**Remote-controlled stunt kitten: product brief**

**Who it is for**
- Children from three years who want a pet that does tricks on command. Parents buy it as a gift and expect it to survive rough hands.

**What it is**
- A four-legged toy kitten, without wheels, for indoor floors. It works with our existing 38 kHz infrared handset, which is not part of this project.

**What it does**
- Stands, sits, bows, lies down, stands on its head, and shuffles forward and back. After each trick it gets back on its feet by itself.
- Any leg swing takes 1 s at most.
- Sings, and answers a touch on the head or a clap.

**Limits**
- Size: 200 mm long, 130 mm wide, 185 mm high at most, standing.
- Mass: 550 g at most, with cells.
- Supply: 6 V from replaceable AA cells (IEC LR6), for one hour of play.

**Safety and abuse**
- EN 71-1: anything a child can grip stays on under a pull of 90 N.
- EN IEC 62115: cells can be reached only with a tool, and the fastener stays on its cover. A cell put in backward does no harm.
- Children will hold and twist the legs while they move. Nothing may break, and a leg may push with 10 N at most at its sole.
- Carpet fluff and hair must not stop it.

**Volume and cost**
- 100,000 a year.
- Factory cost of €6 at most, without cells and handset.
- Processes and suppliers are open.

---

**1. What the tricks ask of the legs**

In every trick the left and right legs do the same thing. The shoulders need -46 to +98 degrees and the hips -110 to +60, with forward positive. The longest swing is therefore 170 degrees.

I plan for 0.45 kg, or 4.4 N. As an upper bound, one pair of level legs carries all of it at the hind heel, 65 mm from the axis: 4.4 N x 0.065 m = 0.29 N m.

**2. Two cross shafts, not four driven legs**

Each pair of legs sits on one steel shaft across the body, and the shafts are 72 mm apart. Four separate drives would let the kitten steer, which the brief doesn't ask for. Two more drives would also add about 100 g, which uses up the whole mass allowance, and double the dearest assembly. Head, ears and tail are not driven.

Both shafts use the same drive, with the hind one turned half round. One set of moulds serves both.

**3. Motor and gearing**

Bought servos would each add their own electronics, and most lack a clutch. The cost aim favours a size 130 brushed motor with moulded gears.

The motor gives 0.0007 N m rated and 0.0036 N m stalled, at 12,500 rpm unloaded. Each stage has 9 teeth on 36, at 90% efficiency.
- Three stages (64:1) stall at 0.0036 x 64 x 0.73 = 0.17 N m, which is too weak.
- Five stages (1024:1) turn at about 59 degrees/s, so a full swing takes 2.9 s.
- Four stages (256:1) give 0.12 N m rated and 0.60 N m stalled. At 80% of unloaded speed they turn at 234 degrees/s, so 170 degrees take 0.73 s.

The 0.29 N m case takes about half the stall torque, for moments only.

**4. A clutch for the child's hand**

Without a clutch, a stalled motor pushes with 0.60 / 0.058 = 10.3 N at the front sole, and a forced leg loads the teeth without limit. So the output gear runs loose on a sleeve, and a spring presses its 12 face teeth into a ring keyed to the shaft.

The spring gives 33 N at a mean radius of 7.6 mm. With 45 degree flanks that is 0.25 N m without friction, and near 0.5 N m at a friction coefficient of 0.3. I design for 0.5 N m.

The last tooth then carries 0.5 / 0.0126 = 40 N. Over 5.1 mm of meshing width at module 0.7, with a form factor of about 0.35, it sees about 32 MPa. The acetal wheel yields near 65 MPa, so it takes a single slip. The 9-tooth pinion is nylon, which is weaker when moist: its own stress and repeated slips have to be worked out.

The angle sensor is a hollow potentiometer on the legs' side of the clutch, so a slip loses no position. Its track covers 330 degrees. It takes a 6 mm D-shaft, 4.5 mm over the flat, and that sets the shaft.

**5. Cells between the shafts, motors above them**

Four AA cells side by side need 58 mm. The body is 60 mm wide between the legs, but only 56 mm inside its walls, so they don't fit. Two by two they need a bay only 29.7 mm wide, between the shafts. The motors lie across the body above it, with the main board between them.

Each plus contact sits behind lips 1.9 mm deep. A cell's pip reaches it and a flat end does not, so a reversed cell stays out of the circuit. The door has a captive M2.5 screw in a brass insert.

**6. Legs, hubs and bearings**

An acetal hub is pressed on each shaft end. It turns in an 11.2 mm bore formed by the two body shells, with 0.2 mm of play. Speeds and loads are low, so ball bearings would only add cost. A flange inside the wall holds each hub against a pull.

The shaft's flat and a rib in each leg let the legs go on one way only. Each leg is an outer and an inner ABS shell closed round a sole, with soft pads pushed through it. The emblem covers the hub screw.

**7. Parts a child will pull**

- **Ears:** TPE, with a root flange trapped between the two head shells.
- **Head:** a ribbed neck plate slides into both head shells and takes two screws from inside the body.
- **Tail:** silicone, with an 11.5 mm head that springs out under a 7.7 mm square hole.
- **Bell:** its 5.8 mm stem turns freely in the collar, so it can't be twisted off. At 90 N its cored section of 22.6 mm² sees 4 MPa; ABS yields near 40 MPa.

**8. Wiring**

Five wires run to each drive and eight to the head. None crosses a moving joint. A slide switch in the belly cuts the supply. Each motor has a 0.3 A resettable fuse, and the controller switches off a drive that hasn't moved for half a second.

**How the pieces are made**

- **Shells, collar, bell, soles, gear cases, neck plate and small hard fittings:** ABS, injection moulded. At 100,000 a year the moulds pay. Walls are mostly 1.6 to 2 mm, 1 mm in the gear cases, and screw wells lie along the draw.
- **Ears and pads; tail:** moulded in TPE and silicone.
- **Gears, hubs, clutch rings:** moulded in acetal or nylon. Both rows of teeth and the bore of a compound gear lie in one mould half, so that they run true.
- **Shafts:** sawn free-cutting steel, ends turned, one flat milled.
- **Battery contacts:** stamped from 0.3 mm steel strip and nickel-plated. The springs are coiled.
- **Main board and sensor boards:** FR4, with parts soldered on.
- **Bought:** motors, angle sensors, speaker, microphone, receiver, switch, plugs, pins and screws.

**Order of assembly**

1. Fit door insert, contacts, ribbon, switch and main board in the lower body.
2. Build each drive: motor, sensor board, gears, clutch, lid, shaft, hubs. Lower it in and fix it with two screws.
3. Close the head round ears, speaker, receiver and neck plate with four screws.
4. Fit tail, collar with bell, and head on the upper body.
5. Plug in the leads and close the body with five screws from below.
6. Close each leg round its sole, screw it to its hub and glue in the emblem.
7. Fit cells and door.

For service, the five belly screws open the body. The emblems are glued, so a leg comes off only at the cost of its emblem.

**Check against the brief**

- **Size:** met. About 180 of 200 mm long, 116 of 130 mm over the hind paws, 168 of 185 mm to the receiver's dome.
- **Mass:** not shown yet. I plan for 450 g of the 550 g; the pieces must still be added up.
- **Tricks and getting up:** to be tested. The shuffle isn't among the model's moves yet; how paired legs push it each way has to be worked out. With the front legs upright, it drops on its rump past about 52 degrees of hip and can't rise from there. The controller therefore sits it at 45 degrees and goes further only with the front paws well ahead.
- **Swing within 1 s:** missed on worn cells. At rated load the longest swing takes 0.73 s at 6 V but about 1.1 s at 4.4 V, and the tip into the headstand loads the motors more and is slower. It needs a faster motor or a lower gear ratio, then a test.
- **6 V, one hour:** the voltage is met. Two motors at rated load draw about 0.3 A. Even 0.5 A throughout takes 0.5 Ah, and an alkaline AA holds more than twice that. To be tested.
- **Handset, touch, clap, song:** parts are provided, range to be tested. The receiver sits on the crown, so the headstand is its worst case.
- **90 N pull:** the bell's stem is calculated, for a pull along it only. A sideways pull on the bell, and ears, head, tail, legs, pads, the bell's weld and the glue joints are to be tested.
- **Cells behind a tool, reversed cell:** met. The door is screwed shut, and a reversed cell's flat end stops 1.9 - 1.2 = 0.7 mm short of the contact.
- **Captive fastener:** a 5 mm washer behind the door's 2.9 mm hole keeps the screw in; its grip is to be tested.
- **Nothing breaks when a leg is forced:** to be tested. The clutch limits only the turning torque; a sideways bend goes straight into hub and shells.
- **10 N at the sole:** 0.5 / 0.058 = 8.6 N at the front and less behind. It depends on the clutch's friction, so it is to be tested. A coefficient of 0.4 would bring it to about 10 N and call for a weaker spring. Nearer the axis a leg pushes harder.
- **Fingers between the legs:** missed. The gap between front and hind legs opens and closes as they swing, and it can catch a child's finger. Sitting at 45 degrees with the front legs upright leaves about 13 mm. The crouch before the bow (shoulders +50, hips +58 degrees) and the swing before the headstand (-45 and +14) leave only about 7 mm. Before release the controller must limit shoulder and hip angles together and keep at least 12 mm throughout every trick. That costs about 7 degrees of hip in both moves. How it then still gets into the bow, and still tips on to its head, has to be worked out and tested. The model doesn't have this combined limit on shoulder and hip angles yet.
- **Fluff:** the gears run in a closed case, but the hub bores have no seals. To be tested.
- **Cost:** not costed; it must be priced against the €6 before release. Two drives instead of four, one drive design, plain bearings and shared soles, pads and hubs serve it.
- **Holding a pose:** open. At rest only gear friction and motor cogging hold a pose. If they can't carry the sit and the headstand, the controller must power the motors there, and its half-second switch-off must make an exception for that.
- **Accepted:** it can't steer.

design.py (build123d, millimetres) builds the pieces and their assembly, and ends with product, the parts list, where each made piece names the folder of its shop programs. Its other words: bodies: what moves as one, the first standing still; joins: how the copies of a body hold; joints: a tree, each at 0 in the pose drawn; holds_by: the pair that keeps a setting, or hand, or load; couples: gears, screws, belts and cables; cables: drawn only; order: each copy with the way it comes from, and how far; show: about six seconds of the product at work; slack: loose by nature, but captive; yearly: how many are made in a year; spec: the ratings, loads, sizes and flows of such a product; turn: leaves its place by turning; drives: what moves each axis; balances: it walks, flies, swims or balances. Part 1 of 3:

FILE: design.py
"""Remote-controlled stunt kitten: two geared cross shafts swing its front and hind legs."""
import math
from bisect import bisect
from functools import cache
from itertools import accumulate

from build123d import *


# The trunk's frame has its origin between the two axes, on the body's seam; x is forward, y is left.
TRUNK_HEIGHT = 60.5
TRUNK_PITCH = 4  # nose down
AXIS_X = 36  # shoulders ahead of the origin, hips behind it
WALL = 2  # head and body
THIN_WALL = 1.6  # legs and fittings
DRAFT, LEAST_DRAFT = 0.75, 0.55
LIP_HEIGHT = 1.2  # locates two shells on each other
LIP_PLAY = 0.1

# Thread-forming screws: diameter, pilot hole, clearance hole, boss
SHELL_SCREW, SHELL_PILOT, SHELL_CLEAR, SHELL_BOSS = 2.6, 2.08, 2.9, 5.2
SMALL_SCREW, SMALL_PILOT, SMALL_CLEAR, SMALL_BOSS = 2.2, 1.75, 2.4, 4.6
WELL = 5.4  # the wells that the shell screws sit in
WELL_TUBE = 8
WELL_FLOOR = 1.8
RIB = 1.2

# A sculpted form is a list of control rows along its x: (x, y0, y1, z0, z1, z of its widest line, fullness below, fullness above).
BODY_ROWS = [
    (-64, 0, 0, 0, 0, 0, 2.4, 2.3),
    (-64, -17, 17, -9, 20, 0, 2.4, 2.3),
    (-54, -29.5, 29.5, -20, 33.5, 0, 2.4, 2.4),
    (-38, -29.5, 29.5, -25, 43.5, 0, 2.4, 2.6),
    (-20, -28, 28, -28, 41, 0, 2.4, 2.7),
    (-2, -26.5, 26.5, -30, 35, 0, 2.4, 2.8),
    (14, -27.5, 27.5, -31.5, 37, 0, 2.3, 2.9),
    (32, -29.5, 29.5, -29, 43, 0, 2.3, 3),
    (50, -29.5, 29.5, -21, 45, 0, 2.3, 3),
    (65, -24, 24, -10, 45, 0, 2.3, 2.6),
    (72.5, -10, 10, -5, 20, 0, 2.3, 2.6),
    (72.5, 0, 0, 0, 0, 0, 2.3, 2.6),
]
SEAT_Y, SEAT_RADIUS, SEAT_BLEND, SEAT_EDGE = 30, 20.5, 7, 2.5  # the round seats of the legs
BODY_SCREWS = [(63.5, 12.8), (2, 21.7)]  # x, and y to each side
RUMP_SCREW_X = -56.5
DECK_AT, DECK_TILT = (41.6, 0, 23.9), 21  # the sloping deck that the collar lies on
DECK_WINDOW, DECK_WINDOW_X = (37.5, 46), 40.7  # lets the front drive through
WIRE_WINDOW, WIRE_WINDOW_AT = (16, 10), (23.5, -10.5)  # for the head's wires
NECK_SCREWS = [(20, 35), (61.5, 23)]  # x, top of the pad
TAIL_X, TAIL_PLUG, TAIL_PLAY = -45.8, (12, 12.4), 0.15  # the tail's root lies in a sunk seat
TAIL_SEAT_Z, TAIL_SEAT_TILT, TAIL_FLOOR_Z = 36.9, 30, 31.5  # top of its plug, and the seat's floor
TAIL_NECK, TAIL_HEAD = 7.6, (11.5, 3, 5)  # a square neck keys it; a mushroom head springs out under the floor: diameter, rim, cone
TAIL_STEM = (6, 5)  # pliers draw the wetted head through the floor by it: diameter, length

# Battery bay for four AA cells (IEC LR6: 14.5 at most, 49.2 to 50.5 long, pip 1 high and 5.5 across at most), two by two
# Both right cells point forward and both left ones backward, so that an inner cell's plus end has no spring to pass.
CELL_D, CELL_LENGTH, CELL_CAP, CELL_PITCH = 14.3, 50.3, (5.1, 1.2), 14.7
CELL_MID_Z = -9.1
BAY_LENGTH, BAY_WIDTH, BAY_TOP, BAY_WALL = 55.8, 29.7, 5.7, 1.2
BAY_SLOPE, BAY_RELIEF = (0.6, 0.8), (3.5, 2.35)  # its top edges, inside and outside: they clear the drives
GUARD, GUARD_GAP = 1.9, 7  # lips stand 0.5 or more proud of each dimple: a pip reaches it, a cell's flat end does not
GROOVE, GROOVE_PLAY = 0.6, 0.1  # behind the lips
STRIP, STRIP_RADIUS, STRIP_K, DIMPLE_D, DIMPLE_H = 0.3, 0.3, 0.38, 2.1, 0.9  # the contacts
CONTACT_ABOVE, TAG_OFFSET, TAG_WIDTH, TAG_LENGTH = 3.6, 2.2, 2.4, 3
CONTACT_ROWS = {"Inner": (4.7, 5, -1), "Outer": (5.7, 2.95, 1)}  # reach to each side of a cell's axis and below it; the tag is on the upper (1) or lower edge
CELL_SPRING_D, CELL_SPRING_WIRE, CELL_SPRING_COILS, CELL_SPRING_FREE = 5, 0.5, 4, 7.5  # presses with 4 N on the shortest cell, 6.5 N on the longest
RIBBON, RIBBON_END_Z = (10, 0.12), -22.5
WIRE_FORK_AT, WIRE_FORK, WIRE_SLOT = (31, -13, -5), (4, 1.2), (1.1, 3.5)  # holds the battery's leads off the front shaft
DOOR_Z = -19.5  # the door's rim
DOOR_X0, DOOR_X1, DOOR_WIDTH, DOOR_CORNER, DOOR_PLAY = -29.6, 38.5, 33, 3, 0.2
DOOR_SCREW_X, DOOR_TAB_Y, DOOR_TAB = 34.2, 6, (1.8, 5, 1.8)
NAIL_RECESS = (5.5, 17)  # ahead of the door, to lift it by
DOOR_SCREW, RETAINER = (2.5, 8, 1.85, 2.8), (5, 1.9, 0.4)  # thread, length, neck and its length; the washer that rides on the neck and keeps the screw in the door
INSERT_D, INSERT_LENGTH, INSERT_SUNK, INSERT_BOSS = 3.5, 4, 1, 7
SWITCH_AT, SWITCH_SLOT, SWITCH_EARS = (18, -20.4, -12.5), (8.5, 3.8), 15
SWITCH_BODY, SWITCH_PLATE, SWITCH_LEVER, SWITCH_TRAVEL = (10.6, 5.4, 5), 0.4, (3, 3, 10), 3

# The head's frame is parallel to the trunk's; its seam leans forward.
HEAD_AT = (43.2, 0, 60)
SEAM_LEAN = 8
FACE_ROWS = [
    (0, -51.6, 51.6, -37.7, 49.3, 0, 2, 2),
    (8, -51.3, 51.3, -37.5, 49, 0, 2, 2),
    (21.5, -50.3, 50.3, -36.6, 45.5, -5.5, 1.9, 2.25),
    (34.5, -42.2, 42.2, -35, 36, -11.5, 1.9, 2.2),
    (46.5, -30.6, 30.6, -32.5, 18.5, -14, 2, 2),
    (54.5, -19, 19, -22, -4, -14, 2, 2),
    (54.5, 0, 0, -14, -14, -14, 2, 2),
]
BACK_ROWS = [  # x runs backward
    (0, -51.6, 51.6, -37.7, 49.3, 0, 2, 2),
    (6, -51.3, 51.3, -37.4, 49.1, 0, 2, 2),
    (16.5, -46, 46, -31, 48, 6.5, 1.8, 2),
    (26.5, -39.8, 39.8, -21.5, 44, 9.5, 1.9, 2),
    (35.5, -27.5, 27.5, -8, 37, 12, 2, 2),
    (41.5, -10, 10, 7, 26, 16, 2, 2),
    (41.5, 0, 0, 16, 16, 16, 2, 2),
]
HEAD_SCREWS = [(15.6, 39.8, 8), (35, -18.3, 12)]  # y to each side, z, x where the two shells meet
EYE_Y, EYE_Z, EYE_D, EYE_PLAY = 24.8, 6, 28.6, 0.25
EYE_FLOOR_X, EYE_FLOOR_NORMAL, EYE_PEG = 41.9, (0.87, 0.46, 0.19), 4
NOSE_Z, NOSE_X, NOSE_SIZE, NOSE_FLOOR = -5.6, 53.9, (6.8, 5.8), 50
SLOT_Z, SLOT_PITCH, SLOT_WIDTH, SLOT_LENGTHS = 14.5, 5.8, 2, (15, 24, 24, 15)
SPEAKER_X, SPEAKER_SCREW_Y = -31, 18.5
CLAMP_RING, CLAMP_RISE = (25, 28), 3
MIC_Z, MIC_X, MIC_HOLE = 35.4, -25.2, 1.8
RECEIVER_D, RECEIVER_FLANGE, RECEIVER_HEIGHT, RECEIVER_FOOT = 4.2, 5.8, 4.6, 46.2
FOIL_X, FOIL_Z, FOIL_SIZE, FOIL = 39.7, 30, (22, 12), 0.15  # touch foil inside the forehead
THROAT_Z, THROAT_WIDTH, THROAT_REACH = -30, 51, {1: 28, -1: 22.5}  # the head's opening inside the collar
NECK_Z, NECK_X, NECK_WING, NECK_RIB_Y = 40, 40.5, (22, 59), 27.6
NECK_WEB, NECK_WEB_PITCH, NECK_WEB_SPAN = 7.5, (7, 10), (37, 48)  # stiffens the neck plate against a pull on the head

EAR_Y, EAR_Z, EAR_RISE, EAR_YAW = 38, 29.6, 43, 6
EAR_ROWS = [  # x runs out to the tip, z is forward
    (-7.5, -17.7, 17.6, -17.8, 7.3, 0.4, 2, 2.8),
    (3, -17.2, 16.2, -16.8, 6.7, -0.5, 2, 2.8),
    (14, -10.5, 10.5, -15, 2.6, -3.4, 2, 2.6),
    (22, -5.2, 3.4, -10.8, -2.8, -6.6, 2, 2.3),
    (22, -0.9, -0.9, -6.6, -6.6, -6.6, 2, 2.3),
]
EAR_FLANGE, EAR_FLANGE_RISE = (-20, 18.7, -20, 9), 12  # y0, y1, z0, z1 at the root; the head's wall caps it below that height
EAR_RIB_Y, EAR_PLAY = 7, 0.15  # the root stands on two ribs of each shell
EAR_DISH = [(11.6, -0.5), (9.5, 3.5), (4, 7.6), (0.2, 6.5), (-0.6, 0), (0.2, -6.8), (4, -8), (9.5, -4.3)]
EAR_DISH_FLOOR = 1.2

COLLAR_AT, COLLAR_TILT = (44.1, 0, 33), 14  # its upper edge; the lower one lies on the deck
COLLAR_RINGS = [(0, 34, 29.9), (0.2, 34.9, 32), (0.42, 35.5, 33.5), (0.65, 35.7, 34.1), (0.9, 35.1, 33.8), (1.15, 33.8, 32.8)]  # height as a share, half axes
COLLAR_BORE = [(-0.1, 31.9, 27.7), (0.65, 32.5, 30.6), (1.3, 33, 30.9)]
COLLAR_FOOT, COLLAR_FOOT_BORE = 0.22, [(-0.3, 28.6, 24.3), (0.5, 29.3, 25)]  # a flange inside, glued on the deck, takes a pull on the bell
COLLAR_SEAM = (0.4, 0.2)  # a fine line down each side: width, depth
BELL_AT, BELL_DROOP, BELL_D, BELL_WALL = (84.6, 0, 11), 24, 19, 1.9
BELL_STEM, BELL_FLARE, BELL_SLOTS, BELL_BALL = 5.8, 1.2, 8, 6
BELL_STEM_END, BELL_HEAD, BELL_CORE = 14.3, (9.4, 2.4), 2  # a round head behind the collar lets it spin, so that it can't be twisted off
BELL_ROOT = 3.4  # the wall under the stem
BELL_NOTCH, BELL_POCKET_AT, BELL_POCKET = (19.4, 6.4), (68.6, 0, 12.3), (3.8, 7)  # the head dips into a pocket in the deck
BELL_SLOT, BELL_POLE, BELL_BELT = ((4.5, 1.5), (7.1, 3.3)), 3.4, 3.7  # radius and width of each end of a slot; the belt stays shut to each side of the weld
BELL_HOLES = (6, 7.2, (1.4, 1.7))  # number, radius, half axes

TAIL_PATH = [(-44.2, 32.5), (-46.6, 37.8), (-52, 41.8), (-60.5, 44), (-68.5, 46.4), (-74.6, 50.8), (-77.6, 57), (-77, 63.8), (-73, 69), (-66.5, 70.4), (-59.8, 67.9), (-53.6, 63.2)]  # x, z
TAIL_ROWS = [(0, 11.6), (8, 11.4), (18, 10.3), (30, 10.2), (42, 10.7), (52, 11.1), (61, 11.4), (69, 14.6), (75, 16.6), (82, 10), (82, 0)]  # length along it, diameter

# A leg's frame has its origin on its axis and is upright; x runs down the leg, y forward, z outward.
LEG_FLAT = 30.7
LEG_WALL = 1.6
# The hind paws stand 2.3 further out, so that they pass the flanks when it sits
LEGS = {  # rows, paw ahead of the axis, paw's middle from the kitten's, the emblem's turn
    "Front": ([(-19.8, 0.8, 0.8, None, None, 2, 2.1), (-19.8, -8, 9.8, 0, 40.5, 4, 2.1), (-11, -16.2, 18.8, 0, 47.3, 4, 2.1), (1, -18.4, 21, 0, 49, 4, 2.1),
               (13, -16.5, 17, 0, 48.3, 4, 2.1), (19, -12.5, 14.5, 0, 47.3, 3.2, 2.1), (21.5, -10.8, 14.2, 0, 46.9, 2.8, 2.1), (24, -11.2, 16, 0.5, 47.5, 2.4, 2.1),
               (29, -11, 17.4, 1.5, 47.9, 2.1, 2.1), (36, -8.6, 17.2, 2, 47, 2.1, 2.1), (43, -5, 15, 1.5, 45, 2.1, 2.1)], 4.6, 37.4, 18),
    "Hind": ([(-19, 0.3, 0.3, None, None, 2, 2.1), (-19, -8.5, 8.3, 0, 42, 4, 2.1), (-11, -16, 16.8, 0, 47.2, 4, 2.1), (1, -20.8, 20.2, 0, 48.8, 4, 2.1),
              (12, -16.6, 17, 0, 49, 4, 2.1), (17, -16, 13, 0, 49.4, 3.2, 2.1), (21, -18.5, 8.8, 0, 49.8, 2.8, 2.1), (25, -20.4, 8, 0, 50.6, 2.4, 2.1),
              (32, -21.8, 6.8, 0.5, 51.2, 2.1, 2.1), (40, -20.4, 5.6, 1, 51, 2.1, 2.1), (48, -17, 3.4, 0.5, 49, 2.1, 2.1)], -9.6, 39.7, -30),
}
FLAT_WAY = {"Front": 1, "Hind": -1}  # the shaft's flat and the hubs' keyways face forward or backward
LEG_SEAM_TOP, LEG_SEAM_FOOT = 34.6, 15  # the seam's y at the top; above the floor where it meets the paw's middle
PAW_ROWS = [  # x runs up from the floor, y forward from the large pad
    (0.9, 1.5, 1.5, 0, 0, 0, 2.2, 2.2), (0.9, -8.5, 11.5, -9.5, 9.5, 0, 2.2, 2.2), (3.6, -13.4, 20.6, -15.6, 15.6, 0, 2.2, 2.2), (12.5, -14.6, 22, -19.6, 19.6, 0, 2.2, 2.2),
    (22, -12.6, 20.6, -17, 17, 0, 2.2, 2.2), (24.2, -8, 11, -10, 10, 0, 2.2, 2.2), (24.2, 2, 2, 0, 0, 0, 2.2, 2.2),
]
TOE_ANGLES, TOE_DEPTH = (33, 116), 0.13  # creases between the toes, and between toes and heel
SOLE_SEAM, LEG_SCREW_Z = 11.8, 22.8
HOOK_Y, HOOK_X, HOOK_WIDTH, HOOK_T, HOOK_POST, HOOK_NOSE, LEDGE = 12.6, 2.8, 6, 2, 2.6, 1.5, 1.8  # the sole hangs on four hooks
PADS = [(0, 0, 13.4, 17, 0, 0), (12.4, 0, 6.6, 8, 1.3, 14), (9, 9, 5.2, 5.2, 1.4, 16), (9, -9, 5.2, 5.2, 1.4, 16)]  # x, y, length, width, height, tilt
PAD_WEB_Z, PAD_WEB, PAD_POST = 5.4, 1.2, 4.6
EMBLEM_LOBES = [(0, 0.6, 8.6, 5.4), (-2.1, -4.5, 5, 2.7), (2.1, -4.5, 5, 2.7)]  # x, y, lobe, dimple
EMBLEM_Y, EMBLEM_T, EMBLEM_PEG = 46.9, 1.7, 1.2

# The drive's frame has its origin on the axis; the gears are at +y, the motor lies toward -x
FINE, COARSE, PINION, WHEEL, PRESSURE_ANGLE = 0.5, 0.7, 9, 36, 25  # modules and teeth: four stages of 4 to 1
SHIFT, BACKLASH, CLOSER = 0.3, 0.14, 0.15  # in modules: profile shift of the pinions, thinning of each tooth, and what the centres give for the bores' play
DEDENDUM, ROOT_ROUND, PINION_TOPPED = 1.3, 0.5, 0.13  # in modules
STAGE = WHEEL / PINION
FINE_CENTRES, COARSE_CENTRES = (module * ((PINION + WHEEL) / 2 - CLOSER) for module in (FINE, COARSE))
MAIN_ANGLE, MOTOR_ANGLE, IDLER_ANGLE = 101, 158, -14  # the main pin seen from the axis, the others from the main pin
PIN_D, PIN_BORE, PIN_FOOT, PIN_LENGTHS, PIN_CAP = 2, 2.15, 6.2, (20, 14), 0.8
MOTOR_Y, FLOOR_Y, JOINT_Y, CASE_WALL, CASE_PLATE, GEAR_ROOM, MOTOR_ROOM = 5.5, 6.9, 18, 1, 1.2, 0.4, 0.22
MOTOR_PINION_Y, MOTOR_PINION_WIDTH = 7.3, 4
GEAR_Y = (7.6, 11.6, 13.8)  # underside of the three compound gears
WHEEL_WIDTH, PINION_WIDTH, LAST_WHEEL_WIDTH, LAST_PINION_WIDTH = 1.8, 4.3, 3.9, 6.2
OUTPUT_Y, OUTPUT_WIDTH, OUTPUT_WEB = 18.8, 5.5, 1.8
LID_Y = (24.1, 24.5, 25.7)  # inside over the last pinion, inside over the clutch, outside
CLUTCH_TEETH, CLUTCH_DEPTH, CLUTCH_RADII, CLUTCH_FLANK = 12, 0.6, (6.2, 9.2), 45
CLUTCH_BACK, SLEEVE_D, FLASH_TRAP = 23.4, 8, 0.4
SPRING_Y, SPRING_FITTED, SPRING_FREE, SPRING_D, SPRING_WIRE, SPRING_COILS = 8.3, 10, 17.1, 10.4, 1.1, 4  # presses with 33 N
SHAFT_ROOM, JOURNAL_D, END_PLAY, RUNNING = 10.9, 9.4, 0.15, 0.2
SHAFT_D, SHAFT_OVER_FLAT, SHAFT_LENGTH, SHAFT_CHAMFER, SLIDING, GRIP = 6, 4.5, 69, 0.4, 0.1, 0.08  # its one flat clocks clutch, sensor and both hubs
HUB_D, HUB_FLANGE, HUB_SQUARE, HUB_END = 11, (14, 26.3, 27.5), 8.4, 41.4  # the flanges leave 0.75 of end play between the body's walls
HUB_HOLE = HUB_D + RUNNING  # the body's two halves form the hubs' bearings
HUB_KEY, KEY_PLAY = (0.8, 1.6), 0.15  # a rib in each leg, so that it goes on one way only: height, width
LID_SCREWS = [(-21.4, 18.4), (16.4, -3.6)]
LID_BOSS_LENGTH, LID_BOSS_WEB, LID_BOSS_WEB_ANGLE = 7.2, (5, 2.6), 120  # the second screw's boss stands outside the case; a web ties it to the lug
SENSOR_SCREWS = [(6.4, 13.2), (3.2, 21)]
CASE_LUG, LID_LUG, LUG_T, LUG_WIDTH, LUG_RIM = (11.6, 0.4), (-17.6, 22.6), 2.4, 10, 3.2  # x, y of a screw to each side of the axis; both lugs lie on the seam's level
SENSOR_T = 1.2
BOARD_SIZE, BOARD_Z, BOARD_T, BOARD_SCREWS = (23, 37), 11.8, 1.2, [(8.7, 13.7), (-8.7, -13.7)]
ZH, PH = (1.5, 3, 3.5, 4.5, 1), (2, 3.9, 4.5, 6, 1.8)  # JST plugs: pitch, length beyond the pins, width, height, how far the plug stands out
SOCKETS = {"Battery": (PH, 2, (-2.7, -15), 0), "Front": (ZH, 5, (5.9, -15.4), 0), "Hind": (ZH, 5, (-5.9, 15.4), 180), "Head": (ZH, 8, (8.5, -5.4), 90)}  # series, ways, place, turn

# Bought units
DC_MOTOR_D, DC_MOTOR_FLATS, DC_MOTOR_BODY, DC_MOTOR_CAP, DC_MOTOR_TABS = 20.1, 15.1, 25, 5, 3  # size 130
DC_MOTOR_SHAFT, DC_MOTOR_SHAFT_L, DC_MOTOR_BOSS, DC_MOTOR_BOSS_H = 2, 9, 6.1, 1.6
MOTOR_RPM, MOTOR_TORQUE, MOTOR_STALL, GEAR_EFFICIENCY, CLUTCH_SLIP = 12500, 0.0007, 0.0036, 0.9, 0.5
POT_D, POT_H, POT_TAIL, POT_ROTOR, POT_PITCH, POT_PIN, POT_PLAY = 15, 3, 8.5, (8.5, 12, 1), 2.5, (2, 0.9, 0.2), 0.04  # its rotor: hub, and the flange that the case holds
SPEAKER_D, SPEAKER_H, SPEAKER_RIM, SPEAKER_RIM_H, SPEAKER_TRAY, SPEAKER_FLOOR, SPEAKER_CUP, SPEAKER_VENT = 28, 5, 2, 0.6, 2.6, 22, 13.5, 2.2
MIC_D, MIC_H, MIC_FELT, MIC_PORT, MIC_PITCH, MIC_PAD, MIC_PAD_T, MIC_PIN_D = 6, 2.7, 4.4, 0.8, 2.2, 1.3, 0.2, 0.4


def tan(angle):
    return math.tan(math.radians(angle))


def polar(radius, angle, centre=(0, 0)):
    return centre[0] + radius * math.cos(math.radians(angle)), centre[1] + radius * math.sin(math.radians(angle))


MAIN_PIN = polar(COARSE_CENTRES, MAIN_ANGLE)
IDLER_PIN = polar(FINE_CENTRES, IDLER_ANGLE, MAIN_PIN)
MOTOR_AT = polar(FINE_CENTRES, MOTOR_ANGLE, MAIN_PIN)
SENSOR_Y, SPRING_SEAT_Y = MOTOR_Y - DC_MOTOR_BODY, FLOOR_Y + END_PLAY
TRUNK = Location((0, 0, TRUNK_HEIGHT), (0, TRUNK_PITCH, 0))
HEAD = TRUNK * Pos(HEAD_AT)
AXES = {"Front": (TRUNK * Pos(AXIS_X, 0, 0)).position, "Hind": (TRUNK * Pos(-AXIS_X, 0, 0)).position}
X, Y, Z = Vector(1, 0, 0), Vector(0, 1, 0), Vector(0, 0, 1)
BOTTOM, TOP = (Align.CENTER, Align.CENTER, Align.MIN), (Align.CENTER, Align.CENTER, Align.MAX)
FAR = 200


# Sculpted forms


def through(rows, count=600):
    """Rows at fine steps along the cubic B-spline that has the given ones as its control points."""
    spans = len(rows) - 3
    knots, out = [0] * 3 + list(range(spans + 1)) + [spans] * 3, []
    for i in range(count + 1):
        t = spans * i / count
        k = min(int(t), spans - 1)
        near = list(rows[k:k + 4])
        for level in (1, 2, 3):
            for j in range(3, level - 1, -1):
                share = (t - knots[k + j]) / (knots[k + j + 4 - level] - knots[k + j])
                near[j] = [a + (b - a) * share for a, b in zip(near[j - 1], near[j])]
        out.append(near[3])
    return out


def inside(fine, wall):
    """The rows of the room that a wall of that thickness leaves."""
    xs, out = [r[0] for r in fine], []
    closed = [fine[i][2] - fine[i][1] < 1e-6 for i in (0, -1)]
    first, last = xs[0] + wall * closed[0], xs[-1] - wall * closed[1]
    for row in fine:
        x = first + (last - first) * (row[0] - xs[0]) / (xs[-1] - xs[0])
        near = [(r, math.sqrt(max(wall ** 2 - (r[0] - x) ** 2, 0))) for r in fine[bisect(xs, x - wall - 1e-9):bisect(xs, x + wall + 1e-9)]]
        y0, z0 = (max(r[i] + w for r, w in near) for i in (1, 3))
        y1, z1 = (min(r[i] - w for r, w in near) for i in (2, 4))
        here = fine[min(bisect(xs, x), len(fine) - 1)]
        out.append([x, y0, y1, z0, z1, min(max(here[5], z0 + (z1 - z0) / 8), z1 - (z1 - z0) / 8), *here[6:]])
    return out


def stations(rows, count, wall=0):
    """Rows at even steps along the outline; a closed end stops at a speck."""
    fine = inside(through(rows), wall) if wall else through(rows)
    fine = [r for r in fine if min(r[2] - r[1], r[4] - r[3]) > (2.4 if wall else 0.8)]
    run = [0, *accumulate(math.hypot(b[0] - a[0], math.dist(a[1:5], b[1:5]) / 2) for a, b in zip(fine, fine[1:]))]
    spots = [(min(bisect(run, s := run[-1] * k / (count - 1)), len(run) - 1), s) for k in range(count)]
    return [[a + (b - a) * (s - run[i - 1]) / (run[i] - run[i - 1]) for a, b in zip(fine[i - 1], fine[i])] for i, s in spots]


def form(rows, place, wall=0, count=24, around=36, reach=None, start=97):
    """A smooth solid through the rows, or with wall the room inside it. place gives each point its place; reach changes its distance from the section's middle."""
    sections = []
    for x, y0, y1, z0, z1, mid, below, above in stations(rows, count, wall):
        points = []
        for k in range(around):
            c, s = polar(1, angle := start + 360 * k / around)
            full = above if s > 0 else below
            size = (abs(c) ** full + abs(s) ** full) ** (-1 / full)
            y, z = size * c * (y1 - y0) / 2, size * s * (z1 - mid if s > 0 else mid - z0)
            grow = reach(x, y, z, angle) if reach else 1
            points.append(place(x, (y0 + y1) / 2 + y * grow, mid + z * grow))
        sections.append(Wire([Edge.make_spline(points, periodic=True, parameters=list(range(around + 1)))]))
    return Solid.make_loft(sections)


def blend(a, b, radius):
    """The smaller of two distances, rounded where they meet."""
    return min(a, b) - max(radius - abs(a - b), 0) ** 2 / (4 * radius + 1e-9)


@cache
def body_form(wall=0):
    def seats(x, y, z, angle):
        skin, low, high = math.hypot(y, z), 0, 3
        radius = SEAT_BLEND * (y / skin * min(skin / SEAT_RADIUS, 1)) ** 2
        for _ in range(20):
            grow = (low + high) / 2
            barrel = math.hypot(abs(x) - AXIS_X, z * grow) - SEAT_RADIUS + wall
            flat = abs(y * grow) + tan(1) * math.hypot(z * grow, 1) - SEAT_Y + wall
            low, high = (grow, high) if blend(-blend(skin * (grow - 1), barrel, radius), -flat, SEAT_EDGE) > 0 else (low, grow)
        return low

    return form(BODY_ROWS, Vector, wall, count=72, around=96, reach=seats)


@cache
def head_form(way, wall=0):
    """The face (way 1) or the back of the head (-1); the room reaches past the seam."""
    rows = FACE_ROWS if way > 0 else BACK_ROWS
    rows = [(-LIP_HEIGHT - 0.5, *rows[0][1:]), *rows[1:]] if wall else rows
    return form(rows, lambda x, y, z: (way * x + z * tan(SEAM_LEAN), y, z), wall, count=28, start=277)


def grown(rows, by):
    return [r if r[1] == r[2] else (r[0], r[1] - by, r[2] + by, r[3] - by, r[4] + by, *r[5:]) for r in rows]


def leg_seam(leg):
    """The plane between a left leg's two shells; it faces outward."""
    rows, _, track, _ = LEGS[leg]
    top, foot = Vector(0, LEG_SEAM_TOP, -rows[0][0]), Vector(0, track, LEG_SEAM_FOOT - AXES[leg].Z)
    return Plane(top, X, (top - foot).cross(X))


@cache
def leg_form(leg, wall=0):
    seam, rows = leg_seam(leg), []
    for down, back, front, inward, outside, *full in LEGS[leg][0]:
        mid = seam.origin.Y + seam.z_dir.Z * (down + seam.origin.Z) / seam.z_dir.Y
        rows.append((down, back, front, LEG_FLAT - inward if outside else mid, outside or mid, mid, *full))
    return form(rows, lambda x, y, z: (y, z, -x), wall, count=44, around=40, start=233)


@cache
def paw_form(wall=0):
    def toes(x, y, z, angle):
        turn, (toe, heel) = abs((angle + 180) % 360 - 180), TOE_ANGLES
        share = (turn + toe) / (2 * toe) if turn < toe else (turn - toe) / (heel - toe) if turn < heel else (turn - heel) / (360 - 2 * heel)
        return 1 - TOE_DEPTH * (1 - math.hypot(math.sin(math.pi * share), 0.1)) * (1 if turn > 2 * toe else 1.15)

    return form(PAW_ROWS, lambda x, y, z: (y, z, x), wall, count=26, around=90, reach=toes, start=160)


# Moulded features


def peg(at, along, d, length, draft=0):
    """A round post or pin of diameter d at its start; it grows by the draft, or shrinks if that is negative."""
    plane = Plane(Vector(at), z_dir=Vector(along))
    return Solid.make_cone(d / 2, d / 2 + length * tan(draft), length, plane) if draft else Solid.make_cylinder(d / 2, length, plane)


def pilot(at, along, d, depth):
    """The hole for a thread-forming screw."""
    return peg(at, along, d, depth, -LEAST_DRAFT)


def block(at, along, across, size, length, draft=0, corner=0):
    """The same with four sides: size[0] lies across."""
    at, along, grow = Vector(at), Vector(along).normalized(), length * tan(max(draft, 0))
    with BuildPart() as part:
        with BuildSketch(Plane(at + along * length, across, -along) if grow else Plane(at, across, along)):
            wide = (size[0] + 2 * grow, size[1] + 2 * grow)
            RectangleRounded(*wide, corner + grow) if corner else Rectangle(*wide)
        extrude(amount=length, taper=abs(draft))
    return part.part.solid()


def beyond(plane):
    """All that lies on the side that the plane faces."""
    return Solid.make_box(2 * FAR, 2 * FAR, FAR, plane.shift_origin(plane.origin - (plane.x_dir + plane.y_dir) * FAR))


def lip(rim, inset, start, reach):
    """A prism on the outline of a shell's rim, set in from it."""
    wire, normal, middle, points = rim.outer_wire(), rim.normal_at(), rim.center(), []
    for k in range(96):
        at, across = wire.position_at(k / 96), wire.tangent_at(k / 96).cross(normal)
        points.append(at + across * math.copysign(inset, across.dot(middle - at)) + start)
    return Solid.extrude(Face(Wire([Edge.make_spline(points, periodic=True)])), reach - start)


def both_sides(spots):
    return [(x, side * y) for x, y in spots for side in (1, -1)]


def shell(outside, room):
    """A moulding: its outside form less the room that the core leaves."""
    with BuildPart() as part:
        add(outside)
        add(room, mode=Mode.SUBTRACT)
    return part.part


def right(piece):
    with BuildPart() as part:
        add(piece.mirror(Plane.XZ))
    return part.part


# Body

DECK = Plane(DECK_AT, (1, 0, -tan(DECK_TILT)), (tan(DECK_TILT), 0, 1))
BODY_POSTS = [*both_sides(BODY_SCREWS), (RUMP_SCREW_X, 0)]
LUG_POSTS = [(way * (AXIS_X + x), way * y) for way in (1, -1) for x, y in (CASE_LUG, LID_LUG)]
SWITCH_POSTS = [(SWITCH_AT[0] + way * SWITCH_EARS / 2, SWITCH_AT[1]) for way in (1, -1)]
DOOR_MIDDLE = Vector((DOOR_X0 + DOOR_X1) / 2, 0, DOOR_Z)
ROW_Z = {"Inner": CELL_MID_Z + CELL_PITCH / 2, "Outer": CELL_MID_Z - CELL_PITCH / 2}
PIP_X = BAY_LENGTH / 2 - STRIP - DIMPLE_H
CELL_SPRING_FITTED = BAY_LENGTH / 2 - STRIP + PIP_X - CELL_LENGTH
CONTACT_PLACES = [(row, end, y) for row in CONTACT_ROWS for end, y in ((-1, 0), (1, CELL_PITCH / 2), (1, -CELL_PITCH / 2))]  # a link at the rear, two terminals in front


def contact_width(row, link):
    return 2 * CONTACT_ROWS[row][0] + CELL_PITCH * link


def tag_root(row, end, y):
    """The middle of a contact's bent tag, where it enters the wall."""
    _, below, way = CONTACT_ROWS[row]
    return Vector(end * BAY_LENGTH / 2, y + end * way * TAG_OFFSET, ROW_Z[row] + (CONTACT_ABOVE if way > 0 else -below) + way * (STRIP_RADIUS + STRIP / 2))


@cache
def body_rim():
    return (body_form() & beyond(Plane.XY)).faces().filter_by(Plane.XY).sort_by(SortBy.AREA)[-1]


def hub_holes():
    return [peg((x, -FAR / 2, 0), Y, HUB_HOLE, FAR) for x in (AXIS_X, -AXIS_X)]


def door_outline(grow, draft):
    return block(DOOR_MIDDLE, -Z, X, (DOOR_X1 - DOOR_X0 + 2 * grow, DOOR_WIDTH + 2 * grow), 15, draft, DOOR_CORNER + grow)


def nail_recess(grow):
    return block((DOOR_X1, 0, DOOR_Z + grow), -Z, X, (2 * (NAIL_RECESS[0] + grow), NAIL_RECESS[1] + 2 * grow), 15, DRAFT, 2 + grow)


def tail_plug(grow, foot, height=12):
    with BuildPart() as plug:
        for rise in (0, height):
            with BuildSketch(Plane((TAIL_X, 0, foot + rise))):
                Ellipse(*(size / 2 + grow + rise * tan(DRAFT) for size in TAIL_PLUG))
        loft(ruled=True)
    return plug.part


@cache
def upper_body():
    with BuildPart() as outside:
        add(body_form() & beyond(Plane.XY))
        add(beyond(DECK), mode=Mode.SUBTRACT)
        for x, top in NECK_SCREWS:  # pads for the neck plate
            add(peg((x, 0, top), -Z, WELL_TUBE, 9, DRAFT))
        add(block(BELL_POCKET_AT, Z, X, BELL_POCKET, 4, DRAFT, 0.8), mode=Mode.SUBTRACT)
        add(tail_plug(TAIL_PLAY, TAIL_FLOOR_Z), mode=Mode.SUBTRACT)
    with BuildPart() as room:
        add(body_form(WALL) - beyond(DECK.offset(-WALL)))
        add(lip(body_rim(), (WALL - LIP_PLAY) / 2, -Z, Z * (LIP_HEIGHT + LIP_PLAY)))
        add(block((DECK_WINDOW_X, 0, 5), Z, X, DECK_WINDOW, 30, -DRAFT, 5) - [peg((x, 0, top - 6), Z, WELL_TUBE + 1, 20, DRAFT) for x, top in NECK_SCREWS])
        add(block((*WIRE_WINDOW_AT, 5), Z, X, WIRE_WINDOW, 32, -DRAFT, 3))
        for x, top in NECK_SCREWS:
            add(peg((x, 0, top - WELL_FLOOR), -Z, WELL, 12, DRAFT))
            add(peg((x, 0, top + 1), -Z, SHELL_CLEAR, 5))
        add(block(Vector(BELL_POCKET_AT) - Z * THIN_WALL, Z, X, [side + 2 * THIN_WALL for side in BELL_POCKET], 5, DRAFT, 0.8 + THIN_WALL), mode=Mode.SUBTRACT)
        add(tail_plug(TAIL_PLAY + THIN_WALL, TAIL_FLOOR_Z - THIN_WALL), mode=Mode.SUBTRACT)
        add(block((TAIL_X, 0, TAIL_FLOOR_Z + 1), -Z, X, (TAIL_NECK + 0.05,) * 2, THIN_WALL + 2, DRAFT, 1.2))
        for x, y in BODY_POSTS:
            add(peg((x, y, 0), Z, SHELL_BOSS, 40, 0.5), mode=Mode.SUBTRACT)
            if abs(x) < AXIS_X:
                add(block((x, y + math.copysign(4, y), LIP_HEIGHT + LIP_PLAY), Z, X, (2.4, 5), 25, 0.5), mode=Mode.SUBTRACT)
            add(pilot((x, y, 0), Z, SHELL_PILOT, 12 if x > AXIS_X else 18))
        add(hub_holes())
    return outside.part, room.part


def make_upper_body():
    return shell(*upper_body())


def bay_form(length, width, top, slope, foot):
    with BuildPart() as bay:
        add(block((0, 0, top), -Z, X, (length, width), top - foot, 0.5))
        for way in (1, -1):
            split(bisect_by=Plane((way * (length / 2 - slope[0]), 0, top), z_dir=(-way * slope[1], 0, -slope[0])))
    return bay.part


@cache
def battery_bay():
    """The room for the cells. Each contact has a pocket with a groove on both sides; the outer row's is wider, and its end is their stop."""
    foot, channel_top = DOOR_Z - 0.5, ROW_Z["Inner"] + CONTACT_ABOVE
    with BuildPart() as bay:
        add(bay_form(BAY_LENGTH - 2 * GUARD, BAY_WIDTH, BAY_TOP, BAY_SLOPE, foot))
        for y in (CELL_PITCH / 2, -CELL_PITCH / 2):
            add(block((0, y, channel_top), -Z, X, (BAY_LENGTH, GUARD_GAP), channel_top - foot, 0.5))
        add(block((-BAY_LENGTH / 2 + GUARD, 0, channel_top), -Z, X, (2 * GUARD, CELL_PITCH), channel_top - foot, 0.5))
        for row, end, y in CONTACT_PLACES:
            top = ROW_Z[row] + CONTACT_ABOVE
            add(block((end * (BAY_LENGTH - GROOVE) / 2, y, top), -Z, X, (GROOVE, contact_width(row, end < 0) + 2 * GROOVE_PLAY), top - foot, 0.5))
    return bay.part


@cache
def lower_body():
    with BuildPart() as proud:  # what stands above the seam
        add(bay_form(BAY_LENGTH + 2 * BAY_WALL, BAY_WIDTH + 2 * BAY_WALL, BAY_TOP + BAY_WALL, BAY_RELIEF, DOOR_Z + 0.5))
        for x, y in BOARD_SCREWS:
            add(peg((x, y, BOARD_Z), -Z, SMALL_BOSS, BOARD_Z - BAY_TOP - 0.5, DRAFT))
            add(pilot((x, y, BOARD_Z), -Z, SMALL_PILOT, 5.3), mode=Mode.SUBTRACT)
    with BuildPart() as outside:
        add(body_form() - beyond(Plane.XY))
        add(lip(body_rim(), (WALL + LIP_PLAY) / 2, -Z / 2, Z * LIP_HEIGHT) - [block((x, 0, 0), Z, X, (HUB_HOLE + 1, FAR), 2) for x in (AXIS_X, -AXIS_X)])
        add(proud.part & beyond(Plane.XY))
        add([door_outline(DOOR_PLAY, DRAFT), nail_recess(0)], mode=Mode.SUBTRACT)
        add(battery_bay(), mode=Mode.SUBTRACT)
        add(peg((DOOR_SCREW_X, 0, DOOR_Z + INSERT_SUNK), -Z, RETAINER[0] + 0.4, INSERT_SUNK + 1, DRAFT), mode=Mode.SUBTRACT)
        add(peg((DOOR_SCREW_X, 0, DOOR_Z), Z, INSERT_D, INSERT_SUNK + INSERT_LENGTH + 2), mode=Mode.SUBTRACT)
        add(block(SWITCH_AT, -Z, X, SWITCH_SLOT, 15, DRAFT, 1), mode=Mode.SUBTRACT)
        for x, y in BODY_POSTS:
            add(peg((x, y, -WELL_FLOOR), -Z, WELL, 30, 0.5), mode=Mode.SUBTRACT)
            add(peg((x, y, 0), -Z, SHELL_CLEAR, 3), mode=Mode.SUBTRACT)
    with BuildPart() as room:
        add(body_form(WALL))
        add([door_outline(DOOR_PLAY + BAY_WALL + 0.1, DRAFT).moved(Pos(0, 0, BAY_WALL)), nail_recess(BAY_WALL)], mode=Mode.SUBTRACT)
        add(proud.part, mode=Mode.SUBTRACT)
        add(peg((DOOR_SCREW_X, 0, DOOR_Z + INSERT_SUNK + INSERT_LENGTH + 2 + BAY_WALL), -Z, INSERT_BOSS, 7.5, LEAST_DRAFT), mode=Mode.SUBTRACT)
        add(block(WIRE_FORK_AT, -Z, X, WIRE_FORK, WIRE_FORK_AT[2] - DOOR_Z - 0.5, 0.5)
            - block(Vector(WIRE_FORK_AT) - Z * WIRE_SLOT[1], Z, X, (WIRE_SLOT[0], 3), WIRE_SLOT[1], 0.5), mode=Mode.SUBTRACT)
        add(block(SWITCH_AT, -Z, X, (SWITCH_SLOT[0] + 2.8, SWITCH_SLOT[1] + 4.6), 15, DRAFT, 1), mode=Mode.SUBTRACT)
        for x, y in SWITCH_POSTS:
            add(block((x, y, SWITCH_AT[2]), -Z, X, (SMALL_BOSS, SWITCH_SLOT[1] + 4.6), 15, DRAFT, 1), mode=Mode.SUBTRACT)
            add(pilot((x, y, SWITCH_AT[2] + 1), -Z, SMALL_PILOT, 6.8))
        for x, y in BODY_POSTS:
            add(peg((x, y, 0), -Z, WELL_TUBE, 30, 0.5), mode=Mode.SUBTRACT)
            if abs(x) < AXIS_X:  # a web ties it to the bay
                add(block((x, y - math.copysign(WELL_TUBE / 2 + 1, y), -1), -Z, X, (3.4, 3.4), 25, 0.5), mode=Mode.SUBTRACT)
        for x, y in LUG_POSTS:
            add(peg((x, y, 0), -Z, SHELL_BOSS, 30, 0.5), mode=Mode.SUBTRACT)
            if abs(x) > AXIS_X:
                add(block((x, y, -4), -Z, X, (RIB, 14), 25, 0.5), mode=Mode.SUBTRACT)
            else:  # a web ties it to the flank
                add(block((x, y + math.copysign(4, y), -1), -Z, X, (3, 6), 25, 0.5), mode=Mode.SUBTRACT)
            add(pilot((x, y, 0), -Z, SHELL_PILOT, 17 if abs(x) > AXIS_X else 14))
        for side in (1, -1):  # windows for the door's tabs
            add(block((DOOR_X0 - 2, side * DOOR_TAB_Y, DOOR_Z - DOOR_TAB[2] - 0.1), Z, X, (4.2, DOOR_TAB[1] + 0.6), 4, DRAFT))
        for row, end, y in CONTACT_PLACES:  # each contact's tag is bent through a slot in the wall, and lies on its end
            add(block(tag_root(row, end, y) + Vector(end * 0.8, 0, -STRIP / 2 - 0.04), Z, X, (1.7, TAG_WIDTH + 0.3), 20, 0.5))
        add(hub_holes())
    return outside.part, room.part


def make_lower_body():
    return shell(*lower_body())


@cache
def door():
    with BuildPart() as outside:
        add(body_form() & door_outline(0, -DRAFT))
        with Locations(*[(DOOR_X0, side * DOOR_TAB_Y, DOOR_Z) for side in (1, -1)]):
            Box(2 * DOOR_TAB[0], *DOOR_TAB[1:], align=TOP)
        add(peg((DOOR_SCREW_X, 0, DOOR_Z - WELL_FLOOR), -Z, WELL, 10, DRAFT), mode=Mode.SUBTRACT)
        add(peg((DOOR_SCREW_X, 0, DOOR_Z), -Z, SHELL_CLEAR, 3), mode=Mode.SUBTRACT)
    with BuildPart() as room:
        add(body_form(THIN_WALL) & door_outline(-BAY_WALL, -DRAFT).moved(Pos(0, 0, 0.5)))
        add(peg((DOOR_SCREW_X, 0, DOOR_Z), -Z, WELL_TUBE, 10, DRAFT), mode=Mode.SUBTRACT)
        add(block((DOOR_X0 - DOOR_TAB[0] + 0.1, 0, DOOR_Z - 0.3), Z, X, (2 * DOOR_TAB[0], 3 * DOOR_TAB_Y), 1))  # room for the tabs to swing
        bed = block((0, 0, ROW_Z["Outer"] - CELL_D / 2 - 0.05), Z, X, (BAY_LENGTH - 1, DOOR_WIDTH), 6, DRAFT)
        for side in (1, -1):  # ribs under the cells and the contacts
            add(block((DOOR_MIDDLE.X, side * CELL_PITCH / 2, DOOR_Z), -Z, X, (DOOR_X1 - DOOR_X0, RIB - 0.1), 12, 0.5) - bed, mode=Mode.SUBTRACT)
    return outside.part, room.part


def make_door():
    return shell(*door())


def tail_form():
    path = Edge.make_spline([Vector(x, 0, z) for x, z in TAIL_PATH])
    frame = cache(lambda x: (path.position_at(x / TAIL_ROWS[-1][0]), path.tangent_at(x / TAIL_ROWS[-1][0]).cross(Y)))
    return form([(x, -d / 2, d / 2, -d / 2, d / 2, 0, 2, 2) for x, d in TAIL_ROWS], lambda x, y, z: frame(x)[0] + Y * y + frame(x)[1] * z, count=60, around=16, start=40)


def make_tail():  # a silicone of 60 Shore A
    (head_d, rim, cone), (stem_d, stem), under = TAIL_HEAD, TAIL_STEM, TAIL_FLOOR_Z - THIN_WALL
    above = beyond(Plane((TAIL_X, 0, TAIL_SEAT_Z), z_dir=(-tan(TAIL_SEAT_TILT), 0, 1)))
    with BuildPart() as tail:
        add(tail_form() & above)
        add(tail_plug(0, TAIL_FLOOR_Z) - above)
        add(block((TAIL_X, 0, under), Z, X, (TAIL_NECK,) * 2, THIN_WALL, 0, 1.2))
        with BuildSketch(Plane((TAIL_X, 0, under), X, -Y)):
            Polygon((0, 0), (0, -rim - cone - stem), (stem_d / 2, -rim - cone - stem), (stem_d / 2, -rim - cone), (head_d / 2, -rim), (head_d / 2, 0), align=None)
        revolve(axis=Axis((TAIL_X, 0, 0), Z))
    return tail.part


# Head

SEAM = Plane((0, 0, 0), Y, (1, 0, -tan(SEAM_LEAN)))
EAR = Plane((EAR_Z * tan(SEAM_LEAN), EAR_Y, EAR_Z), (0, *polar(1, EAR_RISE)), X).location * Rot(EAR_YAW, 0, 0)
EYE_FLOOR = Plane((EYE_FLOOR_X, EYE_Y, EYE_Z), z_dir=EYE_FLOOR_NORMAL)
HEAD_POSTS = [(x, side * y, z) for y, z, x in HEAD_SCREWS for side in (1, -1)]
RECEIVER_AT = Vector((RECEIVER_FOOT + 1) * tan(SEAM_LEAN), 0, RECEIVER_FOOT)
SPEAKER_POSTS = [(SPEAKER_X + SPEAKER_RIM_H + 0.5 + CLAMP_RISE, side * SPEAKER_SCREW_Y, SLOT_Z) for side in (1, -1)]


def paired(left):
    return [left, left.mirror(Plane.XZ)]


def ear_form(rows):
    return form(rows, Vector, count=18, around=32, start=200)


def head_rim():
    return head_form(1).faces().filter_by(GeomType.PLANE).sort_by(SortBy.AREA)[-1]

def head_room(way):
    # What both shells have inside: seats for ears, receiver and neck plate, and the throat
    start, ear_foot = -way * 8, EAR_ROWS[0][0]
    plate = Vector(NECK_X, 0, NECK_Z + THIN_WALL / 2) - Vector(HEAD_AT)
    with BuildPart() as room:
        add(head_form(way, WALL))
        ribs, reach = [], way * EAR_FLANGE[3 if way > 0 else 2] + EAR_PLAY + 2
        notch = EAR * block((ear_foot + EAR_FLANGE_RISE / 2, 0, -2 * way), Z * way, X, (EAR_FLANGE_RISE + 0.1 + 2 * reach * tan(0.5), 4 * EAR_RIB_Y), reach, -0.5)
        for across in (EAR_RIB_Y, -EAR_RIB_Y):
            at = (EAR * Pos(ear_foot + 3.5, across, 0)).position
            ribs += paired(block(at + X * start, X * way, (0, *polar(1, EAR_RISE)), (13, RIB), 50, 0.5) - notch)
        ribs += paired(block((start, NECK_RIB_Y, plate.Z - 8), X * way, Z, (22, RIB), 62, 0.5))
        ribs.append(block(RECEIVER_AT + Vector(start, 0, 2), X * way, Z, (8, RIB), 45, 0.5))
        add([rib & beyond(SEAM if way > 0 else SEAM.reverse()) for rib in ribs], mode=Mode.SUBTRACT)
        if way > 0:
            add(lip(head_rim(), (WALL - LIP_PLAY) / 2, -X, X * (LIP_HEIGHT + LIP_PLAY)))
        add(paired(EAR * ear_form(grown(EAR_ROWS, EAR_PLAY))))
        add(block(plate - X * way * 2, X * way, Z, (THIN_WALL + 0.28, 2 * NECK_RIB_Y + 3), NECK_WING[0] / 2 + 2.15, -0.5))
        add(peg(RECEIVER_AT - Z * 4, Z, RECEIVER_D + 0.1, 10))
        add(peg(RECEIVER_AT - Z * 0.05, Z, RECEIVER_FLANGE + 0.3, 1.1))
        with BuildSketch(Plane.XY.offset(THROAT_Z - 12)):
            with Locations((THROAT_Z * tan(SEAM_LEAN), 0)):
                Ellipse(THROAT_REACH[way], THROAT_WIDTH / 2)
        extrude(amount=22)
    return room.part


def eye_seat(d, draft, sunk=0):
    return peg((EYE_FLOOR_X - 15, EYE_Y, EYE_Z), X, d - 30 * tan(draft), 35, draft) & beyond(EYE_FLOOR.offset(-sunk))


def nose_outline(x, grow):
    with BuildSketch(Plane.YZ.offset(x)) as outline:
        with Locations((0, NOSE_Z)):
            Ellipse(NOSE_SIZE[0] / 2 + grow, NOSE_SIZE[1] / 2 + grow)
    return outline.sketch


@cache
def face_shell():
    with BuildPart() as outside:
        add(head_form(1))
        add(paired(eye_seat(EYE_D + 2 * EYE_PLAY, DRAFT)), mode=Mode.SUBTRACT)
        add(paired(peg((EYE_FLOOR_X - 6, EYE_Y, EYE_Z), X, EYE_PEG + 0.1, 10)), mode=Mode.SUBTRACT)
    with BuildPart() as room:
        add(head_room(1))
        add(paired(eye_seat(EYE_D + 3.4, DRAFT, THIN_WALL)), mode=Mode.SUBTRACT)
        add(peg((NOSE_FLOOR, 0, NOSE_Z), X, NOSE_SIZE[0] + 4, 5, DRAFT), mode=Mode.SUBTRACT)
        extrude(nose_outline(NOSE_FLOOR - 1, 0.12), 8)
        for x, y, z in HEAD_POSTS:
            add(peg((x, y, z), X, SHELL_BOSS, 35, 0.5), mode=Mode.SUBTRACT)
            add(block(Vector(x + 1, y, z) + Vector(0, y, z).normalized() * 6, X, (0, y, z), (9, RIB), 30, 0.5), mode=Mode.SUBTRACT)
            add(pilot((x, y, z), X, SHELL_PILOT, 16))
    return outside.part, room.part


def make_face_shell():
    return shell(*face_shell())


def head_wells():
    return [peg((x - WELL_FLOOR, y, z), -X, WELL, 45, DRAFT) + peg((x, y, z), -X, SHELL_CLEAR, 3) for x, y, z in HEAD_POSTS]


@cache
def head_back():
    tubes = [peg(at, -X, WELL_TUBE, 45, DRAFT) for at in HEAD_POSTS]
    with BuildPart() as outside:
        add(head_form(-1))
        gaps = [*paired(EAR * block((-10, 0, 0), X, Y, (41, 20), 20)), block(RECEIVER_AT - Z * 3, Z, Y, (RECEIVER_FLANGE + 2, 20), 10)]  # at the ears and the receiver
        add(lip(head_rim(), (WALL + LIP_PLAY) / 2, -X / 2, X * LIP_HEIGHT) - gaps)
        add([tube & beyond(SEAM) for tube in tubes])
        add(head_wells(), mode=Mode.SUBTRACT)
        for k, length in enumerate(SLOT_LENGTHS):
            add(block((SPEAKER_X - 2, 0, SLOT_Z + SLOT_PITCH * (1.5 - k)), -X, Y, (length, SLOT_WIDTH), 12, DRAFT, SLOT_WIDTH / 2 - 0.1), mode=Mode.SUBTRACT)
        add(peg((MIC_X, 0, MIC_Z), -X, MIC_HOLE, 10, DRAFT), mode=Mode.SUBTRACT)
    with BuildPart() as room:
        add(head_room(-1))
        add(tubes, mode=Mode.SUBTRACT)
        for x, y, z in HEAD_POSTS:
            add(block(Vector(z * tan(SEAM_LEAN) - 2, y, z) + Vector(0, y, z).normalized() * 7.5, -X, (0, y, z), (8, RIB), 30, 0.5), mode=Mode.SUBTRACT)
        add(peg((SPEAKER_X + 1, 0, SLOT_Z), -X, SPEAKER_D + 2.6, 12, DRAFT) - peg((SPEAKER_X, 0, SLOT_Z), X, SPEAKER_D + 0.3, 2)
            - peg((SPEAKER_X + 1, 0, SLOT_Z), -X, SPEAKER_D - 2.4, 14, -DRAFT), mode=Mode.SUBTRACT)
        for at in SPEAKER_POSTS:
            add(peg(at, -X, SMALL_BOSS, 12, DRAFT), mode=Mode.SUBTRACT)
            add(pilot(at, -X, SMALL_PILOT, 5.6))
        add(peg((MIC_X + MIC_H + 0.2, 0, MIC_Z), -X, MIC_D + 2.4, 10, DRAFT), mode=Mode.SUBTRACT)
        add(peg((MIC_X, 0, MIC_Z), X, MIC_D + 0.05, 4))
    return outside.part, room.part


def make_head_back():
    return shell(*head_back())


@cache
def make_left_eye():
    with BuildPart() as eye:
        add(head_form(1) & eye_seat(EYE_D, -DRAFT))
        add(peg((EYE_FLOOR_X + 1.5, EYE_Y, EYE_Z), -X, EYE_PEG, 6.5, -DRAFT))
    return eye.part


def make_right_eye():
    return right(make_left_eye())


def make_nose():
    with BuildPart() as nose:
        extrude(nose_outline(NOSE_FLOOR, 0), NOSE_X - NOSE_FLOOR)
        fillet(nose.faces().sort_by(Axis.X)[-1].edges(), 1.5)
        extrude(nose_outline(NOSE_FLOOR, 1.5), -RIB)  # flange inside
        extrude(nose_outline(NOSE_FLOOR - RIB, -THIN_WALL), NOSE_X - NOSE_FLOOR - 0.5, mode=Mode.SUBTRACT)
    return nose.part


def ear_dish():
    """The hollow in the ear's front; it runs on forward."""
    middle, rings = Vector(4.5, -0.3), []
    for height, share in ((0, 0.2), (0.4, 0.42), (1.3, 0.65), (2.8, 0.86), (4.6, 1), (7, 1.1), (10, 1.15)):
        points = [middle + (Vector(p) - middle) * share + Z * (EAR_DISH_FLOOR + height) for p in EAR_DISH]
        rings.append(Wire([Edge.make_spline(points, periodic=True)]))
    return Solid.make_loft(rings)


def ear_flange():
    """It lies against the inside of both head shells, all round the ear's opening."""
    rows = []
    for height in (EAR_FLANGE_RISE * k / 3 for k in range(4)):
        rows += grown([(EAR_ROWS[0][0] + height, *EAR_FLANGE, *EAR_ROWS[0][5:])], -height * tan(DRAFT))
    ring = EAR * ear_form(rows)
    with BuildPart() as flange:
        for way, side in ((1, SEAM), (-1, SEAM.reverse())):
            add(EAR.inverse() * (ring & beyond(side) & head_form(way, WALL)))
    return flange.part


@cache
def ear_outside():  # a firm TPE of 85 Shore A
    with BuildPart() as ear:
        add(ear_form(EAR_ROWS))
        add(ear_flange())  # trapped in the head
    return ear.part


@cache
def left_ear():
    foot = EAR_ROWS[0][0]
    with BuildPart() as outside:
        add(ear_outside())
        add(ear_dish(), mode=Mode.SUBTRACT)
    with BuildPart() as room:  # cored from its root
        add(form([(foot - 1, *EAR_ROWS[0][1:]), *EAR_ROWS[1:]], Vector, 2.4, count=16, around=32, start=200))
        add(block((-2.6, 0, EAR_DISH_FLOOR + 8), X, Y, (15, 20), 30, 1, 3), mode=Mode.SUBTRACT)
    return outside.part, room.part


def make_left_ear():
    return shell(*left_ear())


def make_right_ear():
    return right(make_left_ear())


def make_neck_plate():  # slides into both head shells; two screws draw it down on the body
    with BuildPart() as plate:
        with BuildSketch(Plane.XY.offset(NECK_Z)):
            with Locations((NECK_X, 0)):
                RectangleRounded(*NECK_WING, 1.5)
            SlotCenterPoint(((NECK_SCREWS[0][0] + NECK_SCREWS[1][0]) / 2 + 1, 0), (NECK_SCREWS[1][0] - 1.5, 0), 13)
        extrude(amount=THIN_WALL)
        add(block((NECK_X, 0, NECK_Z + 0.5), -Z, X, (NECK_SCREWS[1][0] - NECK_SCREWS[0][0], RIB), 4.5, -0.5))
        for way in (1, -1):
            add(block((NECK_X, way * NECK_WEB_PITCH[1] / 2, NECK_Z), -Z, X, (NECK_WEB_SPAN[0], RIB), NECK_WEB, -LEAST_DRAFT))
        for k in (-1, 0, 1):
            add(block((NECK_X + k * NECK_WEB_PITCH[0], 0, NECK_Z), -Z, Y, (NECK_WEB_SPAN[1], RIB), NECK_WEB - 0.2, -LEAST_DRAFT))
        for x, foot in NECK_SCREWS:
            add(peg((x, 0, foot), Z, SHELL_BOSS, NECK_Z + THIN_WALL - foot, 0.5))
            add(pilot((x, 0, foot), Z, SHELL_PILOT, NECK_Z + THIN_WALL - foot), mode=Mode.SUBTRACT)
    return plate.part


# Collar and bell

BELL = Location(BELL_AT, (0, 90 + BELL_DROOP, 0))


def collar_plane(share):
    tilt = tan(DECK_TILT + (COLLAR_TILT - DECK_TILT) * share)
    return Plane(Vector(DECK_AT) + (Vector(COLLAR_AT) - Vector(DECK_AT)) * share, (1, 0, -tilt), (tilt, 0, 1))


COLLAR = collar_plane(COLLAR_RINGS[3][0]).location  # on its widest ring


def collar_form(rings, ruled=False):
    with BuildPart() as part:
        for share, length, width in rings:
            with BuildSketch(Plane(COLLAR.inverse() * collar_plane(share).location)):
                Ellipse(length, width, rotation=180)
        loft(ruled=ruled)
    return part.part


def bell_notch():
    stem = (COLLAR.inverse() * BELL * Pos(0, 0, -BELL_D / 2 - 2)).position
    with BuildPart() as notch:
        with BuildSketch(Plane((stem.X - 6, 0, stem.Z - 6), Z, X)):
            SlotOverall(*BELL_NOTCH)
        extrude(amount=12)
    return notch.part


@cache
def collar():
    with BuildPart() as outside:
        add(collar_form(COLLAR_RINGS))
        add(bell_notch(), mode=Mode.SUBTRACT)
        skin = collar_form([(share, length - COLLAR_SEAM[1], width - COLLAR_SEAM[1]) for share, length, width in COLLAR_RINGS])
        add(block((0, 0, -15), Z, X, (COLLAR_SEAM[0], FAR), 30) - skin, mode=Mode.SUBTRACT)
    with BuildPart() as room:
        add(collar_form(COLLAR_BORE, ruled=True))
        split(bisect_by=Plane(COLLAR.inverse() * BELL).offset(0.05 - BELL_STEM_END), keep=Keep.BOTTOM)  # a flat seat for the bell's head
        foot = collar_form([(share, *COLLAR_RINGS[3][1:]) for share in (-0.2, COLLAR_FOOT)]) - collar_form(COLLAR_FOOT_BORE)
        add(foot - block((COLLAR_RINGS[0][1], 0, -15), Z, X, (20, BELL_HEAD[0] + 0.4), 20, DRAFT), mode=Mode.SUBTRACT)  # the head passes through its gap
        add([COLLAR.inverse() * Pos(HEAD_AT) * head_form(way) for way in (1, -1)])  # the head sits in it
    return outside.part, room.part


def make_collar():
    return shell(*collar())


def bell_room(way):
    with BuildPart() as room:
        Sphere(BELL_D / 2 - BELL_WALL)
        if way < 0:
            split(bisect_by=Plane.XY.offset(BELL_ROOT - BELL_D / 2))
            Cylinder(BELL_D / 2 - BELL_WALL / 2 + 0.02, 2 * 0.9)  # step for the weld
    return room.part


def make_bell_front():
    with BuildPart() as bell:
        Sphere(BELL_D / 2, arc_size1=0, align=None)
        Cylinder(BELL_D / 2 - BELL_WALL / 2, 0.8, align=TOP)
        add(bell_room(1), mode=Mode.SUBTRACT)
        with BuildSketch(Plane.XY.offset(BELL_BELT)):
            (near, narrow), (far, wide) = BELL_SLOT
            lean = math.degrees(math.acos((narrow - wide) / 2 / (far - near)))
            with BuildSketch(mode=Mode.PRIVATE) as drop:
                with BuildLine():
                    tip, heel = CenterArc((near, 0), narrow / 2, lean, 360 - 2 * lean), CenterArc((far, 0), wide / 2, -lean, 2 * lean)
                    Line(tip @ 1, heel @ 0)
                    Line(heel @ 1, tip @ 0)
                make_face()
            with PolarLocations(0, BELL_SLOTS):
                add(drop.sketch)
            Circle(BELL_POLE / 2)
        extrude(amount=BELL_D / 2, taper=-DRAFT, mode=Mode.SUBTRACT)
    return bell.part
